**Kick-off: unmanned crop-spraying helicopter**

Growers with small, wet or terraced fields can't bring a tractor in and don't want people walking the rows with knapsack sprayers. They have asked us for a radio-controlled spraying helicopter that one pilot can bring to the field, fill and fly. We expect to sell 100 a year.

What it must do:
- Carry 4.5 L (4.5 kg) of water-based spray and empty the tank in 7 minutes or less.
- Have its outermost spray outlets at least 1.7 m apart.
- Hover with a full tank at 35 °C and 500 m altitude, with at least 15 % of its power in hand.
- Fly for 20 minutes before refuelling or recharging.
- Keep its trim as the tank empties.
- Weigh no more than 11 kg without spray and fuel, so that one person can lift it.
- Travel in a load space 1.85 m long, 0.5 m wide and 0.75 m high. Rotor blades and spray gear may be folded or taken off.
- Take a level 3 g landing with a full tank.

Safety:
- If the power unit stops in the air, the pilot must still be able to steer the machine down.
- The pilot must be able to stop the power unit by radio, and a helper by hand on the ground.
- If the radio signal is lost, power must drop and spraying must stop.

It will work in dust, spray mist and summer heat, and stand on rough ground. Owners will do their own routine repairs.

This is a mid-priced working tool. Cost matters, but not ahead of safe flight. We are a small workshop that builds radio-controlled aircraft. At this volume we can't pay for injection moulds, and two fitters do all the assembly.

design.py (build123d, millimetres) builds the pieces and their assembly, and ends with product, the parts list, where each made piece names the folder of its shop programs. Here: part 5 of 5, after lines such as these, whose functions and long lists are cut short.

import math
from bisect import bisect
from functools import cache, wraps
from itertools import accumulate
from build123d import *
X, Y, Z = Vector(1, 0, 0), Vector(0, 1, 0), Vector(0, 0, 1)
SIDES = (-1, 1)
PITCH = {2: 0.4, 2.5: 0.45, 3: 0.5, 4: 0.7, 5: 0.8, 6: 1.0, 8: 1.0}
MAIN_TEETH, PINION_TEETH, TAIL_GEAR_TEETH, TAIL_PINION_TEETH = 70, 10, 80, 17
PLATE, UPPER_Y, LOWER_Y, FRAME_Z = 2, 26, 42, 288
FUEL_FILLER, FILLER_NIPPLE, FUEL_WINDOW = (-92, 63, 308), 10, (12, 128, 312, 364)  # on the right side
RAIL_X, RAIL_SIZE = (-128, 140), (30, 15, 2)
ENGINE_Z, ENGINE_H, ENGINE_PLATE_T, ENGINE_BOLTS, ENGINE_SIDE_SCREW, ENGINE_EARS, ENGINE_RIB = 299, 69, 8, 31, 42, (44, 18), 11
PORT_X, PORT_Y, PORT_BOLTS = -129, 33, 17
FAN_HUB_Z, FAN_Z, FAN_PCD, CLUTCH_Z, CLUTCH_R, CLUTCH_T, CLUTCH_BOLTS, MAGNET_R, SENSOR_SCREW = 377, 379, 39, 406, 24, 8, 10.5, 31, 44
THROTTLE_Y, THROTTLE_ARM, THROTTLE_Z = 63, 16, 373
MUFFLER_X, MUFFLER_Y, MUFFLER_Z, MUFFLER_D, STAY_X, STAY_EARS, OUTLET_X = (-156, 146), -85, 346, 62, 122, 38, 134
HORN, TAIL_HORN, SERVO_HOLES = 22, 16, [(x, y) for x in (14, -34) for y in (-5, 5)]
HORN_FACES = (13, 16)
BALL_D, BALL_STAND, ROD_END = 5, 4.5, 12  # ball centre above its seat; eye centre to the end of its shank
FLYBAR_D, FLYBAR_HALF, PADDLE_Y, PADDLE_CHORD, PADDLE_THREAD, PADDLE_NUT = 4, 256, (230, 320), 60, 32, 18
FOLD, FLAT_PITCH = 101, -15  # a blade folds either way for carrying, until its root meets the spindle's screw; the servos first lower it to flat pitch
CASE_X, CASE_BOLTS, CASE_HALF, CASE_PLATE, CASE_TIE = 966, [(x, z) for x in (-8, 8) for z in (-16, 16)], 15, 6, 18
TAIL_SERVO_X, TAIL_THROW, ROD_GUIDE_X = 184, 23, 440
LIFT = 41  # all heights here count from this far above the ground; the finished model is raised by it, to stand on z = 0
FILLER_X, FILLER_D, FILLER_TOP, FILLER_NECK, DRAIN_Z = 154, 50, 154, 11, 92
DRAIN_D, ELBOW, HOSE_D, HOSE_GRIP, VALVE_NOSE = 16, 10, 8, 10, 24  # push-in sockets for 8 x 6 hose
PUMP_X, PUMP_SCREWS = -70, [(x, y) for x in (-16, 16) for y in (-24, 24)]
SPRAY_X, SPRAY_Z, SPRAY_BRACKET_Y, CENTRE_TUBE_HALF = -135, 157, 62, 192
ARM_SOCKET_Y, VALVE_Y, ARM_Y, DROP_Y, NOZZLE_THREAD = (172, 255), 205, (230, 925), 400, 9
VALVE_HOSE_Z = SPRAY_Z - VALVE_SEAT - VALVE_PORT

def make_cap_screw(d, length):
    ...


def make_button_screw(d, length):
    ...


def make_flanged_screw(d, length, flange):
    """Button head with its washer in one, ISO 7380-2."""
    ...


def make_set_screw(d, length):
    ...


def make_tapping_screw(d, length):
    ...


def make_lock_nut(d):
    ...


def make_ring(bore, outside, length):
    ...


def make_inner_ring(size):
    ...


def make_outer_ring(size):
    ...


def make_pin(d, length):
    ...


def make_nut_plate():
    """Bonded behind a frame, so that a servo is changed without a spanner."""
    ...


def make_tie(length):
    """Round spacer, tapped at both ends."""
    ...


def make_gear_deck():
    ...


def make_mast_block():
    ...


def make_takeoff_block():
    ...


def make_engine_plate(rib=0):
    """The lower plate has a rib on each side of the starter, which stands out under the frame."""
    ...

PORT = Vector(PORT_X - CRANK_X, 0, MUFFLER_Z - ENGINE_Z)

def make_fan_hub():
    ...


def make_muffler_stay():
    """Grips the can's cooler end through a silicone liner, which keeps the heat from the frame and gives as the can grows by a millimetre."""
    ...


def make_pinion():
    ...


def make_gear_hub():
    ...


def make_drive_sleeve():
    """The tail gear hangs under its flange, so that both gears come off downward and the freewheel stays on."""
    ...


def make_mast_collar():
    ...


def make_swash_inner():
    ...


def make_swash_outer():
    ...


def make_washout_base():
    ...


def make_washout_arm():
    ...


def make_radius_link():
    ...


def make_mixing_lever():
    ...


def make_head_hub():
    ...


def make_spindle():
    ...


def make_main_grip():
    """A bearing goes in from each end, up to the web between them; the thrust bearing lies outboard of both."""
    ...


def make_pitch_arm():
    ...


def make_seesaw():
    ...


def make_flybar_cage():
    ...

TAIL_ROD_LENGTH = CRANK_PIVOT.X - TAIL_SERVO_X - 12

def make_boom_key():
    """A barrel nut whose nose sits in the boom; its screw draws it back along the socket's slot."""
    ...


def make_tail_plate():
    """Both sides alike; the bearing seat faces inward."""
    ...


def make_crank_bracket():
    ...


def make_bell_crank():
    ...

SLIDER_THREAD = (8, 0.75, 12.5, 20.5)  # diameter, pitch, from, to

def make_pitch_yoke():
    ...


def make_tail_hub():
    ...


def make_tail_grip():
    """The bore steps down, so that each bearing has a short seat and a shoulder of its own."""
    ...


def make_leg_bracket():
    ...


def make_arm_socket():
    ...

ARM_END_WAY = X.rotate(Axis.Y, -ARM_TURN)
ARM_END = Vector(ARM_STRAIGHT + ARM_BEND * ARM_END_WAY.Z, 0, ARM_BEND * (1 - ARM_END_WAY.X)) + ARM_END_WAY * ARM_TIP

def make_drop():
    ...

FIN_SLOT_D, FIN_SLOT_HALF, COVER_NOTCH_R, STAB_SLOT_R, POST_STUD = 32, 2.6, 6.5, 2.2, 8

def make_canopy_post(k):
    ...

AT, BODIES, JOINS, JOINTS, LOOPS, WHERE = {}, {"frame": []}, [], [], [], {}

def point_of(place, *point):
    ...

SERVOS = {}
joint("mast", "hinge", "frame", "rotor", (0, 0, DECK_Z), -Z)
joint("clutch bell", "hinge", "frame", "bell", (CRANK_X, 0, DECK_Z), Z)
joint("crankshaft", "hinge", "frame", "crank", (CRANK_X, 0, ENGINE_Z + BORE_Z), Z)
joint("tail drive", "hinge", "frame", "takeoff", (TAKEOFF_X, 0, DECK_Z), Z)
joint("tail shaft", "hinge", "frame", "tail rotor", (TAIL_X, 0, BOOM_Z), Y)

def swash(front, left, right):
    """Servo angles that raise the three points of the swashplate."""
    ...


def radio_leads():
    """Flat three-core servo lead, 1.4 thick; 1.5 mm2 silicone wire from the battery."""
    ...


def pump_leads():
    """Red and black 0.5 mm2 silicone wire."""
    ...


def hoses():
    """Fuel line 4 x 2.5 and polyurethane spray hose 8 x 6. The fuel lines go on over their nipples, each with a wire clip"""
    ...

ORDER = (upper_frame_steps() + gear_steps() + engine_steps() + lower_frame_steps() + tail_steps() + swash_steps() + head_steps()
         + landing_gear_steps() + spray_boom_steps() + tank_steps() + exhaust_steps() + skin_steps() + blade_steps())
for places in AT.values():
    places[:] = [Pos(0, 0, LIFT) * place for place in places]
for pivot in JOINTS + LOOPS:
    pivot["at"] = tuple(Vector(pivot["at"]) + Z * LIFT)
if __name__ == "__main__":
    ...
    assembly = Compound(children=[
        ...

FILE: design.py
        *[place * make_inner_ring("6805") for place in AT["Bearing 6805 inner"]],  # Bearing 6805 inner
        *[place * make_outer_ring("6805") for place in AT["Bearing 6805 outer"]],  # Bearing 6805 outer
        *[place * make_inner_ring("6901") for place in AT["Bearing 6901 inner"]],  # Bearing 6901 inner
        *[place * make_outer_ring("6901") for place in AT["Bearing 6901 outer"]],  # Bearing 6901 outer
        *[place * make_inner_ring("CSK15") for place in AT["Bearing CSK15 inner"]],  # Bearing CSK15 inner
        *[place * make_outer_ring("CSK15") for place in AT["Bearing CSK15 outer"]],  # Bearing CSK15 outer
        *[place * make_pin(2, 12) for place in AT["Pin 2x12"]],  # Pin 2x12
        *[place * make_pin(2, 30) for place in AT["Pin 2x30"]],  # Pin 2x30
        *[place * make_pin(3, 14) for place in AT["Pin 3x14"]],  # Pin 3x14
        *[place * make_pin(3, 16) for place in AT["Pin 3x16"]],  # Pin 3x16
        *[place * make_cap_screw(2, 12) for place in AT["Cap screw M2x12"]],  # Cap screw M2x12
        *[place * make_cap_screw(2.5, 20) for place in AT["Cap screw M2.5x20"]],  # Cap screw M2.5x20
        *[place * make_cap_screw(3, 8) for place in AT["Cap screw M3x8"]],  # Cap screw M3x8
        *[place * make_cap_screw(3, 14) for place in AT["Cap screw M3x14"]],  # Cap screw M3x14
        *[place * make_cap_screw(3, 25) for place in AT["Cap screw M3x25"]],  # Cap screw M3x25
        *[place * make_cap_screw(3, 30) for place in AT["Cap screw M3x30"]],  # Cap screw M3x30
        *[place * make_cap_screw(3, 35) for place in AT["Cap screw M3x35"]],  # Cap screw M3x35
        *[place * make_cap_screw(3, 40) for place in AT["Cap screw M3x40"]],  # Cap screw M3x40
        *[place * make_cap_screw(3, 50) for place in AT["Cap screw M3x50"]],  # Cap screw M3x50
        *[place * make_cap_screw(3, 65) for place in AT["Cap screw M3x65"]],  # Cap screw M3x65
        *[place * make_cap_screw(4, 30) for place in AT["Cap screw M4x30"]],  # Cap screw M4x30
        *[place * make_cap_screw(5, 12) for place in AT["Cap screw M5x12"]],  # Cap screw M5x12
        *[place * make_cap_screw(5, 16) for place in AT["Cap screw M5x16"]],  # Cap screw M5x16
        *[place * make_cap_screw(5, 50) for place in AT["Cap screw M5x50"]],  # Cap screw M5x50
        *[place * make_cap_screw(6, 12) for place in AT["Cap screw M6x12"]],  # Cap screw M6x12
        *[place * make_button_screw(3, 6) for place in AT["Button screw M3x6"]],  # Button screw M3x6
        *[place * make_button_screw(3, 8) for place in AT["Button screw M3x8"]],  # Button screw M3x8
        *[place * make_button_screw(3, 10) for place in AT["Button screw M3x10"]],  # Button screw M3x10
        *[place * make_button_screw(3, 12) for place in AT["Button screw M3x12"]],  # Button screw M3x12
        *[place * make_button_screw(3, 25) for place in AT["Button screw M3x25"]],  # Button screw M3x25
        *[place * make_button_screw(4, 8) for place in AT["Button screw M4x8"]],  # Button screw M4x8
        *[place * make_button_screw(4, 10) for place in AT["Button screw M4x10"]],  # Button screw M4x10
        *[place * make_button_screw(4, 12) for place in AT["Button screw M4x12"]],  # Button screw M4x12
        *[place * make_button_screw(4, 16) for place in AT["Button screw M4x16"]],  # Button screw M4x16
        *[place * make_flanged_screw(2.5, 12, 5.5) for place in AT["Flanged screw M2.5x12"]],  # Flanged screw M2.5x12
        *[place * make_flanged_screw(3, 6, 6.9) for place in AT["Flanged screw M3x6"]],  # Flanged screw M3x6

        *[place * make_set_screw(3, 4) for place in AT["Set screw M3x4"]],  # Set screw M3x4
        *[place * make_set_screw(3, 5) for place in AT["Set screw M3x5"]],  # Set screw M3x5
        *[place * make_set_screw(4, 5) for place in AT["Set screw M4x5"]],  # Set screw M4x5
        *[place * make_set_screw(4, 10) for place in AT["Set screw M4x10"]],  # Set screw M4x10
        *[place * make_flanged_screw(2.2, 12, 5.5) for place in AT["Servo screw 2.2x12"]],  # Servo screw 2.2x12
        *[place * make_tapping_screw(2.9, 9.5) for place in AT["Tapping screw 2.9x9.5"]],  # Tapping screw 2.9x9.5
        *[place * make_tapping_screw(2.9, 13) for place in AT["Tapping screw 2.9x13"]],  # Tapping screw 2.9x13
        *[place * make_tapping_screw(2.9, 22) for place in AT["Tapping screw 2.9x22"]],  # Tapping screw 2.9x22
        *[place * make_lock_nut(3) for place in AT["Lock nut M3"]],  # Lock nut M3
        *[place * make_lock_nut(4) for place in AT["Lock nut M4"]],  # Lock nut M4
        *[place * make_lock_nut(5) for place in AT["Lock nut M5"]],  # Lock nut M5
        *[place * make_ring(4.3, 9, 0.8) for place in AT["Washer M4"]],  # Washer M4
    ])

    def female(d, start, way, depth, pitch=None):
        return {"male": False, "d": d, "pitch": pitch or PITCH[d], "from": tuple(start), "to": tuple(Vector(start) + way * depth)}

    def male(*thread):
        return {**female(*thread), "male": True}

    def made(folder, material, finish, part=None, *threads):
        tapped = [female(h["tap"], h["at"], Vector(h["along"]), h["tap_depth"], h["pitch"]) for h in (part.holes if part else []) if "tap" in h]
        return {"folder": folder, "material": material, "finish": finish, **({"threads": tapped + list(threads)} if tapped or threads else {})}

    def bought(name, material, finish, grams, *threads):
        return {"bought": name, "material": material, "finish": finish, "grams": grams, **({"threads": list(threads)} if threads else {})}

    product = {
        "name": "Crop-spraying helicopter",
        "yearly": 100,
        "pieces": {
            "Upper frame": made("upper_frame", "aluminium 6061-T6", "black anodised"),
            "Lower frame": made("lower_frame", "aluminium 6061-T6", "black anodised"),
            "Right lower frame": made("right_lower_frame", "aluminium 6061-T6", "black anodised"),
            "Left rail": made("left_rail", "aluminium 6063-T6", "black anodised"),
            "Right rail": made("right_rail", "aluminium 6063-T6", "black anodised"),
            "Upper tie": made("upper_tie", "aluminium 6061-T6", "aluminium", make_tie(2 * UPPER_Y)),
            "Lower tie": made("lower_tie", "aluminium 6061-T6", "aluminium", make_tie(2 * LOWER_Y)),
            "Tail tie": made("tail_tie", "aluminium 6061-T6", "aluminium", make_tie(2 * CASE_HALF)),
            "Frame spacer": made("frame_spacer", "aluminium 6061-T6", "aluminium"),
            "Gear deck": made("gear_deck", "aluminium 6061-T6", "aluminium", make_gear_deck()),
            "Mast block": made("mast_block", "aluminium 6061-T6", "aluminium", make_mast_block()),
            "Takeoff block": made("takeoff_block", "aluminium 6061-T6", "aluminium", make_takeoff_block()),
            "Engine plate": made("engine_plate", "aluminium 6061-T6", "aluminium", make_engine_plate()),
            "Lower engine plate": made("lower_engine_plate", "aluminium 6061-T6", "aluminium", make_engine_plate(ENGINE_RIB)),
            "Radio tray": made("radio_tray", "aluminium 5052-H32", "aluminium"),
            "Fuel tank support": made("fuel_tank_support", "PA12", "black plastic"),
            "Fuel tank": bought("gasoline tank 500 ml with three-tube stopper, clunk and roll-over vent valve", "HDPE", "#d8d4c8 plastic", 75),
            "Fuel filler": bought("gasoline fuelling valve with dust cap, two 3 mm nipples and a foot tapped M3", "aluminium", "aluminium", 8, female(3, (0, 0, FRAME_Z + RAIL_SIZE[2] - FUEL_FILLER[2]), Z, 8)),
            "Engine": bought("two-stroke helicopter engine 35 cc 2.3 kW with magneto", "aluminium", "cast aluminium", 1120, *[female(5, (a * ENGINE_BOLTS, b * ENGINE_BOLTS, z), way, 10) for a in SIDES for b in SIDES for z, way in ((0, Z), (ENGINE_H, -Z))], *[female(5, PORT + (a * PORT_BOLTS, b * PORT_Y, 0), -b * Y, 12) for a in SIDES for b in SIDES]),
            "Crankshaft": bought("two-stroke helicopter engine 35 cc 2.3 kW with magneto", "steel", "steel", 410, female(6, (0, 0, FAN_HUB_Z - ENGINE_Z + 14), -Z, 12)),
            "Recoil starter": bought("recoil starter for a 35 cc engine", "PA6", "black plastic", 110),
            "Carburettor": bought("diaphragm carburettor 13 mm with insulator", "aluminium", "cast aluminium", 110),
            "Throttle lever": bought("diaphragm carburettor 13 mm with insulator", "steel", "steel", 8, female(2, (0, THROTTLE_ARM, THROTTLE_Z - BALL_STAND - MUFFLER_Z), -Z, 3)),
            "Air filter": bought("oiled foam air filter 42 mm, with a 22 mm rubber neck and its band clamp", "foam", "black foam", 16),
            "Hall sensor": bought("Hall speed sensor 5 V on a bracket", "PA6", "black plastic", 3),
            "Magnet": {"bought": "MAGNET 4x2"},
            "Fan hub": made("fan_hub", "aluminium 6061-T6", "aluminium", make_fan_hub()),
            "Fan": made("fan", "PA12", "black plastic"),
            "Fan shroud": made("fan_shroud", "PA12", "black plastic"),
            "Clutch": made("clutch", "alloy steel 42CrMo4", "blackened steel"),
            "Clutch bell": made("clutch_bell", "aluminium 6061-T6", "aluminium"),
            "Clutch liner": bought("rubber-cork clutch lining 8 x 0.7", "rubber NBR", "#6b4a2f plastic", 1.4),
            "Header": made("header", "aluminium 6061-T6", "aluminium"),
            "Exhaust gasket": bought("steel-cored exhaust gasket for a 35 cc engine", "steel", "dark grey paint", 2),
            "Muffler tube": made("muffler_tube", "aluminium 6061-T6", "polished aluminium"),
            "Muffler cap": made("muffler_cap", "aluminium 6061-T6", "polished aluminium"),
            "Baffle": made("baffle", "aluminium 6061-T6", "aluminium"),
            "Key tube": made("key_tube", "aluminium 6061-T6", "polished aluminium"),
            "Key tube plug": bought("polished stainless spring-finger hole plug for a 6 mm hole", "stainless steel", "polished aluminium", 0.4),
            "Muffler outlet": made("muffler_outlet", "aluminium 6061-T6", "polished aluminium"),
            "Muffler stay": made("muffler_stay", "aluminium 6061-T6", "aluminium", make_muffler_stay()),
            "Stay liner": bought("exhaust clamp strip 8 x 2, silicone, 260 C", "silicone", "black rubber", 3),
            "Pinion": made("pinion", "alloy steel 42CrMo4", "blackened steel", make_pinion()),
            "Main gear": made("main_gear", "acetal (POM)", "white plastic"),
            "Tail gear": made("tail_gear", "acetal (POM)", "white plastic"),
            "Gear hub": made("gear_hub", "aluminium 7075-T6", "aluminium", make_gear_hub()),
            "Drive sleeve": made("drive_sleeve", "alloy steel 42CrMo4", "blackened steel", make_drive_sleeve()),
            "Mast": made("mast", "alloy steel 42CrMo4", "steel"),
            "Mast collar": made("mast_collar", "aluminium 6061-T6", "aluminium", make_mast_collar()),
            "Tail pinion": made("tail_pinion", "alloy steel 42CrMo4", "blackened steel"),
            "Takeoff shaft": made("takeoff_shaft", "alloy steel 42CrMo4", "steel"),
            "Pulley": bought("timing pulley GT3 18 teeth, bore 5, flanged", "aluminium", "aluminium", 7, female(3, (6.5, 0, 8), -X, 4)),
            "Belt": {**bought("timing belt GT3 1977 x 6", "rubber CR", "black rubber", 28), "flexible": True},
            "Long pulley spacer": made("long_pulley_spacer", "brass C360", "brass"),
            "Short pulley spacer": made("short_pulley_spacer", "brass C360", "brass"),
            "Swash servo case": bought("digital servo 6 V 1.5 N m 0.15 s/60 deg, 2.7 A at stall, with metal horn, grommets and eyelets", "PA6", "black plastic", 56),
            "Swash servo output": bought("digital servo 6 V 1.5 N m 0.15 s/60 deg, 2.7 A at stall, with metal horn, grommets and eyelets", "aluminium", "aluminium", 4, female(2, (HORN, 0, HORN_FACES[0]), Z, 3)),
            "Tail servo case": bought("digital tail servo 6 V 1.05 N m 0.08 s/60 deg, 3.5 A at stall, with metal horn, grommets and eyelets", "PA6", "black plastic", 56),
            "Tail servo output": bought("digital tail servo 6 V 1.05 N m 0.08 s/60 deg, 3.5 A at stall, with metal horn, grommets and eyelets", "aluminium", "aluminium", 4, female(2, (TAIL_HORN, 0, HORN_FACES[0]), Z, 3)),
            "Throttle servo case": bought("servo 6 V 0.5 N m 0.15 s/60 deg, 0.9 A at stall, with metal horn, grommets and eyelets", "PA6", "black plastic", 40),
            "Throttle servo output": bought("servo 6 V 0.5 N m 0.15 s/60 deg, 0.9 A at stall, with metal horn, grommets and eyelets", "aluminium", "aluminium", 4, female(2, (HORN, 0, HORN_FACES[0]), Z, 3)),
            "Flight battery": bought("NiMH receiver battery 6 V 3.3 Ah, five sub-C cells, with 15 A fuse and 1.5 mm2 leads", "ABS", "#2f5d9e plastic", 310),
            "Receiver": bought("PCM receiver 9 channels 6 V with fail-safe, 20 A servo bus, XT30 input, charge port and fail-on soft switch", "ABS", "black plastic", 40),
            "Gyro": bought("heading-hold gyro 6 V", "ABS", "dark grey plastic", 25),
            "Governor": bought("rotor speed governor 6 V", "ABS", "dark grey plastic", 15),
            "Ignition cut-off": bought("radio kill switch for magneto engines 6 V, normally closed relay, opto-isolated", "ABS", "black plastic", 14),
            "Servo plug": bought("keyed three-pin servo plug, heavy-duty gold contacts, 5 A", "PA6", "black plastic", 0.3),
            "Panel socket": bought("panel socket for a three-pin servo plug, 5 A, with extension lead", "PA6", "black plastic", 1.2),
            "Flight battery pad": bought("double-sided foam pad 60 x 40 x 3", "foam", "black foam", 1),
            "Receiver pad": bought("double-sided foam pad 30 x 50 x 3", "foam", "black foam", 1),
            "Gyro pad": bought("double-sided foam pad 28 x 28 x 3", "foam", "black foam", 1),
            "Pump battery pad": bought("double-sided foam pad 30 x 100 x 3", "foam", "black foam", 1),
            "Beacon pad": bought("double-sided foam pad ring 18 x 3", "foam", "black foam", 1),
            "Flight battery strap": {**bought("hook-and-loop strap 16 x 220", "fabric", "black fabric", 3), "flexible": True},
            "Pump battery strap": {**bought("hook-and-loop strap 16 x 160", "fabric", "black fabric", 2), "flexible": True},
            "Switch": bought("miniature toggle switch 6 A with M6 bush", "steel", "steel", 5, male(6, (0, 0, 0), Z, 8, 0.75)),
            "Switch nut": {"bought": "ISO4035 M6x0.75"},
            "Nut M4": {"bought": "ISO4032 M4"},
            "Clinch nut": {"bought": "CLINCH M3"},
            "Cable clip": bought("self-adhesive wire saddle 6 x 11", "PA6", "black plastic", 0.4),
            "Nut plate": made("nut_plate", "aluminium 6061-T6", "aluminium", make_nut_plate()),
            "Swash ball": bought("spherical plain bearing GE12C, PTFE lined", "steel", "steel", 8),
            "Swash race": bought("spherical plain bearing GE12C, PTFE lined", "steel", "steel", 8),
            "Guide ball": bought("brass pivot ball 7 mm, bore 3", "brass", "brass", 1.1),
            "Guide pin": made("guide_pin", "stainless steel 420", "steel"),
            "Swash circlip": {**bought("circlip for shafts 25 x 1.2, DIN 471", "spring steel", "blackened steel", 1.9), "flexible": True},
            "Swash turning ring": made("swash_turning_ring", "aluminium 6061-T6", "aluminium", make_swash_inner()),
            "Swash still ring": made("swash_still_ring", "aluminium 6061-T6", "aluminium", make_swash_outer()),
            "Swash guide": made("swash_guide", "PA12", "black plastic"),
            "Washout base": made("washout_base", "aluminium 6061-T6", "black anodised", make_washout_base()),
            "Washout arm": made("washout_arm", "aluminium 6061-T6", "black anodised", make_washout_arm()),
            "Radius link": made("radius_link", "aluminium 6061-T6", "black anodised", make_radius_link()),
            "Mixing lever": made("mixing_lever", "aluminium 6061-T6", "black anodised", make_mixing_lever()),
            "Head hub": made("head_hub", "aluminium 7075-T6", "black anodised", make_head_hub()),
            "Head button": made("head_button", "aluminium 6061-T6", "black anodised"),
            "Spindle": made("spindle", "alloy steel 42CrMo4", "steel", make_spindle()),
            "Damper": bought("rotor head damper 10 x 16 x 8, 80 Shore A", "rubber NBR", "black rubber", 1.2),
            "Grip spacer": made("grip_spacer", "aluminium 6061-T6", "aluminium"),
            "Main grip": made("main_grip", "aluminium 7075-T6", "black anodised", make_main_grip()),
            "Thrust sleeve": made("thrust_sleeve", "aluminium 7075-T6", "aluminium"),
            "Spindle washer": made("spindle_washer", "stainless steel 303", "steel"),
            "Thrust race": bought("stainless thrust ball bearing F10-18M 10 x 18 x 5.5", "stainless steel", "steel", 3.5),
            "Thrust washer": bought("stainless thrust ball bearing F10-18M 10 x 18 x 5.5", "stainless steel", "steel", 2),
            "Tail thrust race": bought("stainless thrust ball bearing F5-10M 5 x 10 x 4", "stainless steel", "steel", 0.8),
            "Tail thrust washer": bought("stainless thrust ball bearing F5-10M 5 x 10 x 4", "stainless steel", "steel", 0.4),
            "Tail thrust ring": bought("shim ring 8 x 10 x 0.5", "steel", "steel", 0.1),
            "Tail thrust shim": bought("shim ring 5 x 6.5 x 0.5", "steel", "steel", 0.05),
            "Tail hub washer": bought("hardened washer 3 x 6.5 x 1", "steel", "steel", 0.2),
            "Blade bolt M5x35": bought("blade bolt, class 12.9, 5 x 35 with 25 of plain shank", "steel", "steel", 7, male(5, (0, 0, -35), Z, 10)),
            "Blade bolt M3x20": bought("blade bolt, class 12.9, 3 x 20 with 13 of plain shank", "steel", "steel", 1.5, male(3, (0, 0, -20), Z, 7)),
            "Mast bolt M4x28": bought("mast bolt, class 12.9, 4 x 28 with 18.5 of plain shank", "steel", "steel", 3.6, male(4, (0, 0, -28), Z, 9.5)),
            "Pivot shim": bought("shim ring 3 x 4.3 x 1", "steel", "steel", 0.05),
            "Flybar shim": bought("shim ring 4 x 5.6 x 1", "steel", "steel", 0.09),
            "Pitch arm": made("pitch_arm", "aluminium 7075-T6", "black anodised", make_pitch_arm()),
            "Seesaw": made("seesaw", "aluminium 6061-T6", "black anodised", make_seesaw()),
            "Flybar cage": made("flybar_cage", "aluminium 6061-T6", "black anodised", make_flybar_cage()),
            "Flybar": made("flybar", "stainless steel 304", "steel", None, male(4, (0, 0, 0), Z, PADDLE_THREAD), male(4, (0, 0, 2 * FLYBAR_HALF), -Z, PADDLE_THREAD)),
            "Paddle": made("paddle", "PA12", "dark grey plastic"),
            "Main blade": bought("glass and carbon rotor blade 800 mm, root 14, bushed for M5, nose-weighted, one of a matched and balanced pair", "glass fibre", "#e4e8ec paint", 235),
            "Rod end": bought("ball link M2.5 with 5 mm stand-off ball for M2", "PA6", "black plastic", 0.3, female(2.5, (ROD_END, 0, 0), -X, 7)),
            "Rod end ball": bought("ball link M2.5 with 5 mm stand-off ball for M2", "stainless steel", "steel", 0.5),
            "Rod M2.5x14": {"bought": "ROD M2.5x14"},
            "Rod M2.5x16": {"bought": "ROD M2.5x16"},
            "Rod M2.5x30": {"bought": "ROD M2.5x30"},
            "Rod M2.5x35": {"bought": "ROD M2.5x35"},
            "Rod M2.5x60": {"bought": "ROD M2.5x60"},
            "Rod M2.5x65": {"bought": "ROD M2.5x65"},
            "Rod M2.5x85": {"bought": "ROD M2.5x85"},
            "Shoulder screw M3": bought("shoulder screw 4 x 16, M3", "steel", "steel", 2, male(3, (0, 0, 0), -Z, 5)),
            "Shoulder screw M2": bought("shoulder screw 3 x 3.1, M2", "steel", "steel", 0.5, male(2, (0, 0, 0), -Z, 4)),
            "Boom": made("boom", "aluminium 6061-T6", "black anodised"),
            "Boom socket": made("boom_socket", "PA12", "black plastic"),
            "Boom key": made("boom_key", "aluminium 7075-T6", "aluminium", make_boom_key()),
            "Tail clamp": made("tail_clamp", "PA12", "black plastic"),
            "Tail servo mount": made("tail_servo_mount", "PA12", "black plastic"),
            "Rod guide": made("rod_guide", "PA12", "black plastic"),
            "Stabiliser": made("stabiliser", "PA12", "#f5cf0a paint"),
            "Fin": made("fin", "PA12", "#f5cf0a paint"),
            "Strut": made("strut", "aluminium 6061-T6", "black anodised"),
            "Strut eye": made("strut_eye", "PA12", "black plastic"),
            "Tail rod": made("tail_rod", "stainless steel 304", "steel", None, male(2.5, (0, 0, 0), Z, 8), male(2.5, (0, 0, TAIL_ROD_LENGTH), -Z, 8)),
            "Tail plate": made("tail_plate", "aluminium 6061-T6", "aluminium", make_tail_plate()),
            "Tail shaft": made("tail_shaft", "alloy steel 42CrMo4", "steel"),
            "Crank bracket": made("crank_bracket", "aluminium 6061-T6", "black anodised", make_crank_bracket()),
            "Bell crank": made("bell_crank", "aluminium 6061-T6", "black anodised", make_bell_crank()),
            "Pitch sleeve": made("pitch_sleeve", "phosphor bronze", "bronze", None, male(SLIDER_THREAD[0], (0, 0, SLIDER_THREAD[2]), Z, 8, SLIDER_THREAD[1])),
            "Pitch ring": made("pitch_ring", "aluminium 6061-T6", "black anodised"),
            "Slider spacer": made("slider_spacer", "aluminium 6061-T6", "aluminium"),
            "Pitch yoke": made("pitch_yoke", "aluminium 6061-T6", "black anodised", make_pitch_yoke()),
            "Tail link": bought("tail pitch link 18 mm with 5 mm ball", "PA6", "black plastic", 0.3),
            "Tail link ball": bought("tail pitch link 18 mm with 5 mm ball", "stainless steel", "steel", 0.5),
            "Tail hub": made("tail_hub", "stainless steel 303", "steel", make_tail_hub()),
            "Tail grip": made("tail_grip", "aluminium 7075-T6", "aluminium", make_tail_grip()),
            "Tail blade": bought("carbon tail rotor blade 105 mm, root 5, bushed for M3, one of a balanced pair", "carbon fibre", "#c9cdd2 paint", 7),
            "Leg": made("leg", "aluminium 6061-T6", "aluminium"),
            "Left skid": made("left_skid", "aluminium 6061-T4", "aluminium"),
            "Right skid": made("right_skid", "aluminium 6061-T4", "aluminium"),
            "Skid plug": bought("ribbed tube plug for 12 x 1", "LDPE", "black plastic", 1),
            "Side rail": made("side_rail", "aluminium 6061-T6", "aluminium"),
            "Skid tee": made("skid_tee", "PA12", "black plastic"),
            "Rail tee": made("rail_tee", "PA12", "black plastic"),
            "Crossbar": made("crossbar", "aluminium 7075-T6", "aluminium"),
            "Leg clamp": made("leg_clamp", "PA12", "black plastic"),
            "Leg bracket": made("leg_bracket", "aluminium 6061-T6", "aluminium", make_leg_bracket()),
            "Hanger": made("hanger", "PA12", "black plastic"),
            "Carrier frame": made("carrier_frame", "aluminium 6061-T6", "aluminium"),
            "Carrier": made("carrier", "aluminium 5052-H32", "#e0202f paint"),
            "Edge trim": bought("clip-on edge trim for 1.2 mm sheet, 70 long", "rubber EPDM", "black rubber", 2),
            "Spray tank": made("spray_tank", "HDPE", "white plastic"),
            "Filler neck": bought("spin-weld filler neck 50 x 3", "HDPE", "white plastic", 8, male(FILLER_D, (0, 0, 0), Z, FILLER_NECK, 3)),
            "Filler cap": bought("vented screw cap 50 x 3 with gasket", "PP", "black plastic", 22, female(FILLER_D, (0, 0, -10), Z, 10, 3)),
            "Tank outlet": bought("barbed tank elbow with a push-in socket for 8 mm hose", "PP", "black plastic", 8),
            "Tank grommet": bought("top-hat tank grommet 12 x 16 x 19 for a 3 mm wall", "rubber FKM", "black rubber", 1.5),
            "Pick-up": {**bought("suction hose 8 x 6 with weighted strainer", "rubber FKM", "black rubber", 14), "flexible": True},
            "Tank strap": {**bought("stainless band clamp 8 mm with two toggle latches, each adjustable by 6 mm", "stainless steel", "steel", 45), "flexible": True},
            "Pump": bought("diaphragm pump 12 V 3 A, 0.3 MPa, 1 L/min, with relief valve, two outlets and push-in sockets", "PP", "black plastic", 230, *[female(3, (x, y, 0), -Z, 6) for x, y in PUMP_SCREWS]),
            "Battery plug": bought("two-pole XT30 plug 15 A", "PA6", "yellow plastic", 1),
            "Pump battery": bought("hard-case lithium polymer battery 11.1 V 2.2 Ah with protection board, thermistor and XT30 socket", "ABS", "#25272b plastic", 175),
            "Controller box": made("controller_box", "PA12", "#b9bdc2 plastic"),
            "Box lid": made("box_lid", "PA12", "#b9bdc2 plastic"),
            "Pump board": made("pump_board", "FR4", "green"),
            "Standoff": {"bought": "STANDOFF M3x6"},
            "Box grommet": bought("slit rubber grommet 6 x 9 x 12 for a 2 mm wall", "rubber EPDM", "black rubber", 0.35),
            "Lead grommet": bought("rubber grommet 6 x 9 x 12 for 1.2 mm sheet", "rubber EPDM", "black rubber", 0.35),
            "Hose grommet": bought("rubber grommet 8 x 12 x 16", "rubber EPDM", "black rubber", 0.6),
            "Spray bracket": made("spray_bracket", "PA12", "black plastic"),
            "Centre tube": made("centre_tube", "aluminium 6061-T6", "black anodised"),
            "Arm socket": made("arm_socket", "aluminium 6061-T6", "black anodised", make_arm_socket()),
            "Spray arm": made("spray_arm", "aluminium 6061-T4", "#e6e636 paint", None, female(8, ARM_END, -ARM_END_WAY, NOZZLE_THREAD)),
            "Drop": made("drop", "aluminium 6061-T6", "#e6e636 paint", make_drop()),
            "Check valve": bought("anti-drip diaphragm check valve 0.05 MPa, M8 x 1, push-in socket, FKM seals", "PP", "black plastic", 14, male(8, (0, 0, 0), -Z, 5)),
            "Nozzle": bought("hollow-cone nozzle 0.4 L/min at 0.3 MPa, M8 x 1, FKM seal", "acetal", "white plastic", 4, male(8, (0, 0, 0), -Z, 6)),
            "Blanking cap": bought("nozzle blanking cap M8 x 1, FKM seal", "acetal", "white plastic", 4, male(8, (0, 0, 0), -Z, 6)),
            "Left canopy": made("left_canopy", "PC", "#f5cf0a paint"),
            "Right canopy": made("right_canopy", "PC", "#f5cf0a paint"),
            "Windscreen": made("windscreen", "PETG", "#3c3846 plastic"),
            "Keel tape": bought("glass-cloth seam tape 20 x 260, laid in adhesive", "fabric", "#d8d4c8 plastic", 2),
            "Crown tape": bought("glass-cloth seam tape 20 x 95, laid in adhesive", "fabric", "#d8d4c8 plastic", 0.7),
            "Heat foil": bought("self-adhesive aluminised glass-cloth heat barrier, cut with scissors", "fabric", "aluminium", 2),
            "Left boom cover": made("left_boom_cover", "ABS", "#f5cf0a paint"),
            "Right boom cover": made("right_boom_cover", "ABS", "#f5cf0a paint"),
            "Rear canopy post": made("rear_canopy_post", "aluminium 6061-T6", "aluminium", make_canopy_post(0), male(4, (0, 0, -POST_STUD), Z, POST_STUD - 1.5)),
            "Front canopy post": made("front_canopy_post", "aluminium 6061-T6", "aluminium", make_canopy_post(1), male(4, (0, 0, -POST_STUD), Z, POST_STUD - 1.5)),
            "Canopy grommet": bought("canopy grommet 4 x 7 x 11", "rubber EPDM", "black rubber", 0.5),
            "Canopy screw": bought("shoulder screw 4 x 5.8, M3, with a 9 mm head", "steel", "blackened steel", 1.8, male(3, (0, 0, 0), -Z, 6)),
            "Beacon": bought("red LED beacon 6 V 0.3 W with lead and plug", "PC", "#d8321e plastic", 5),
            "Bearing F683 inner": bought("flanged ball bearing F683ZZ 3 x 7 x 3", "steel", "steel", 0.13),
            "Bearing F683 outer": bought("flanged ball bearing F683ZZ 3 x 7 x 3", "steel", "steel", 0.4),
            "Bearing 684 inner": {"bought": "BEARING 684"},
            "Bearing 684 outer": {"bought": "BEARING 684"},
            "Bearing MR105 inner": bought("stainless ball bearing SMR105ZZ 5 x 10 x 4", "stainless steel", "steel", 0.35),
            "Bearing MR105 outer": bought("stainless ball bearing SMR105ZZ 5 x 10 x 4", "stainless steel", "steel", 0.9),
            "Bearing 685 inner": {"bought": "BEARING 685"},
            "Bearing 685 outer": {"bought": "BEARING 685"},
            "Bearing 688 inner": {"bought": "BEARING 688"},
            "Bearing 688 outer": {"bought": "BEARING 688"},
            "Bearing 6800 inner": {"bought": "BEARING 6800"},
            "Bearing 6800 outer": {"bought": "BEARING 6800"},
            "Bearing 6805 inner": {"bought": "BEARING 6805"},
            "Bearing 6805 outer": {"bought": "BEARING 6805"},
            "Bearing 6901 inner": {"bought": "BEARING 6901"},
            "Bearing 6901 outer": {"bought": "BEARING 6901"},
            "Bearing CSK15 inner": bought("one-way sprag bearing CSK15 15 x 35 x 11, 17 N m", "steel", "steel", 16),
            "Bearing CSK15 outer": bought("one-way sprag bearing CSK15 15 x 35 x 11, 17 N m", "steel", "steel", 44),
            "Pin 2x12": {"bought": "ISO2338 2x12"},
            "Pin 2x30": {"bought": "ISO2338 2x30"},
            "Pin 3x14": {"bought": "ISO2338 3x14"},
            "Pin 3x16": {"bought": "ISO2338 3x16"},
            "Cap screw M2x12": {"bought": "ISO4762 M2x12"},
            "Cap screw M2.5x20": {"bought": "ISO4762 M2.5x20"},
            "Cap screw M3x8": {"bought": "ISO4762 M3x8"},
            "Cap screw M3x14": {"bought": "ISO4762 M3x14"},
            "Cap screw M3x25": {"bought": "ISO4762 M3x25 stainless"},
            "Cap screw M3x30": {"bought": "ISO4762 M3x30"},
            "Cap screw M3x35": {"bought": "ISO4762 M3x35 stainless"},
            "Cap screw M3x40": {"bought": "ISO4762 M3x40"},
            "Cap screw M3x50": {"bought": "ISO4762 M3x50"},
            "Cap screw M3x65": {"bought": "ISO4762 M3x65"},
            "Cap screw M4x30": {"bought": "ISO4762 M4x30 stainless"},
            "Cap screw M5x12": {"bought": "ISO4762 M5x12"},
            "Cap screw M5x16": {"bought": "ISO4762 M5x16"},
            "Cap screw M5x50": {"bought": "ISO4762 M5x50"},
            "Cap screw M6x12": {"bought": "ISO4762 M6x12"},
            "Button screw M3x6": {"bought": "ISO7380 M3x6 stainless"},
            "Button screw M3x8": {"bought": "ISO7380 M3x8"},
            "Button screw M3x10": {"bought": "ISO7380 M3x10 stainless"},
            "Button screw M3x12": {"bought": "ISO7380 M3x12"},
            "Button screw M3x25": {"bought": "ISO7380 M3x25 stainless"},
            "Button screw M4x8": {"bought": "ISO7380 M4x8"},
            "Button screw M4x10": {"bought": "ISO7380 M4x10 stainless"},
            "Button screw M4x12": {"bought": "ISO7380 M4x12"},
            "Button screw M4x16": {"bought": "ISO7380 M4x16"},
            "Flanged screw M2.5x12": bought("flanged button head socket screw M2.5 x 12", "steel", "blackened steel", 0.6, male(2.5, (0, 0, 0), -Z, 12)),
            "Flanged screw M3x6": bought("flanged button head socket screw M3 x 6", "steel", "blackened steel", 0.6, male(3, (0, 0, 0), -Z, 6)),
            "Set screw M3x4": {"bought": "ISO4026 M3x4"},
            "Set screw M3x5": {"bought": "ISO4026 M3x5"},
            "Set screw M4x5": {"bought": "ISO4026 M4x5"},
            "Set screw M4x10": {"bought": "ISO4026 M4x10"},
            "Servo screw 2.2x12": bought("self-tapping servo screw 2.2 x 12 with flanged socket head", "steel", "zinc steel", 0.4, male(2.2, (0, 0, 0), -Z, 12, -0.8)),
            "Tapping screw 2.9x9.5": {"bought": "TAPPING 2.9x9.5 stainless"},
            "Tapping screw 2.9x13": {"bought": "TAPPING 2.9x13"},
            "Tapping screw 2.9x22": {"bought": "TAPPING 2.9x22 stainless"},
            "Lock nut M3": {"bought": "ISO10511 M3 stainless"},
            "Lock nut M4": {"bought": "ISO10511 M4"},
            "Lock nut M5": {"bought": "ISO7040 M5"},
            "Washer M4": {"bought": "ISO7089 M4"},
        },
        # The main gear freewheels on the rotor when the engine stops, and the spindle rocks in its dampers
        "bodies": BODIES,
        # Pressed bearings also have retaining compound and screws in metal threadlocker; rods are locked by their nylon ends; plugs hold by their contacts
        "joins": JOINS,
        "joints": JOINTS,
        "loops": LOOPS,
        "stops": [{"joint": f"blade lag {k}", "at": s * FOLD, "between": [f"Main blade-{k}", f"Cap screw M5x12-{k}"]} for k in (1, 2) for s in SIDES],
        "couples": [
            {"follows": "clutch bell", "drive": "mast", "ratio": MAIN_TEETH / PINION_TEETH, "between": ["Pinion-1", "Main gear-1"]},
            # The crankshaft drives the bell, and only while its speed flings the shoes across their gap
            {"follows": "crankshaft", "drive": "clutch bell", "ratio": 1, "friction": True, "between": ["Clutch-1", "Clutch liner-1"]},
            {"follows": "tail drive", "drive": "mast", "ratio": TAIL_GEAR_TEETH / TAIL_PINION_TEETH, "between": ["Tail pinion-1", "Tail gear-1"]},
            {"follows": "tail shaft", "drive": "tail drive", "ratio": 1, "belt": "Belt-1", "between": ["Pulley-2", "Pulley-1"]},
        ],
        "drives": [
            {"joint": "mast", "by": ["Engine-1", "Crankshaft-1"], "rated": 14, "peak": 14.4, "speed": 8700},  # 2.3 kW less fan and gears, for both rotors
            *[{"joint": f"{name} servo", "by": SERVOS[f"{name} servo"], "rated": 0.9, "peak": 1.5, "speed": 400} for name in ("front", "left", "right")],
            {"joint": "tail servo", "by": SERVOS["tail servo"], "rated": 0.7, "peak": 1.05, "speed": 750},
            {"joint": "throttle servo", "by": SERVOS["throttle servo"], "rated": 0.3, "peak": 0.5, "speed": 400},
        ],
        "tools": [{"on": "Spray tank-1", "at": (0, 0, 97 + LIFT), "payload_kg": 4.5}],
        "balances": True,
        # 6 V rail: NiMH flight battery, 12.9 A with every servo stalled, through its 15 A fuse, 1.5 mm2 leads and a 15 A XT30 plug to the receiver's 20 A bus;
        #   the radio switch only signals the bus off, and the charge socket reaches the cells through the receiver. Each 5 A three-core lead carries plus, minus and signal:
        #   receiver to the three swash servos (2.7 A at stall each, drivers inside), gyro, governor, cut-off, beacon (0.4 A with the receiver) and the pump board's input;
        #   through the gyro to the tail servo (3.5 A); through the governor to the throttle servo (0.9 A) and the Hall sensor.
        # 11.1 V rail: pump battery, 3 A, to the pump board (5 A fuse, 5 V regulator, MOSFET), and from it to the pump.
        # Ignition: the magneto feeds the spark plug. The stop switch shorts it, and so does the cut-off's relay unless 6 V and its radio channel hold it open:
        #   the pilot's kill switch or a dead rail stops the engine. On a lost signal the receiver's fail-safe shuts the throttle.
        "cables": radio_leads() + pump_leads() + hoses(),
        "order": ORDER,
        "show": [
            {"move": {**swash(-27, -27, -27), "throttle servo": -10, "tail servo": -TAIL_THROW, "flybar teeter": 0, "mast": 180}, "seconds": 1},
            {"move": {**swash(27, 27, 27), "throttle servo": -25, "tail servo": TAIL_THROW, "mast": 540}, "seconds": 1, "steady": True},
            {"move": {**swash(-16, 8, 8), "tail servo": 7, "mast": 900}, "seconds": 1, "steady": True},
            {"move": {**swash(16, -8, -8), "mast": 1260}, "seconds": 1, "steady": True},
            {"move": {**swash(0, -14, 14), "mast": 1440}, "seconds": 0.5, "steady": True},
            {"move": {**swash(0, 14, -14), "mast": 1800}, "seconds": 1, "steady": True},
            {"move": {**swash(0, 0, 0), "throttle servo": 0, "tail servo": 0, "mast": 2160}, "seconds": 1, "steady": True},
        ],
        "spec": {"grams": 8600, "volts": 11.1,
                 # The liquid comes to each check valve from the pick-up, through pump and hoses
                 "flows": [{"of": "water", "bar": 3, "in": (SPRAY_X, s * (VALVE_Y - VALVE_NOSE + 3), VALVE_HOSE_Z + LIFT), "out": tuple(point_of(WHERE[f"Nozzle-{k}"], 0, 0, 9) + Z * LIFT), "bore": 4} for k, s in zip((1, 2), SIDES)],
                 "loads": [{"on": "Spray tank-1", "newtons": 45, "way": (0, 0, -1)}, {"on": "Head hub-1", "newtons": 210, "way": (0, 0, 1)}]},
    }
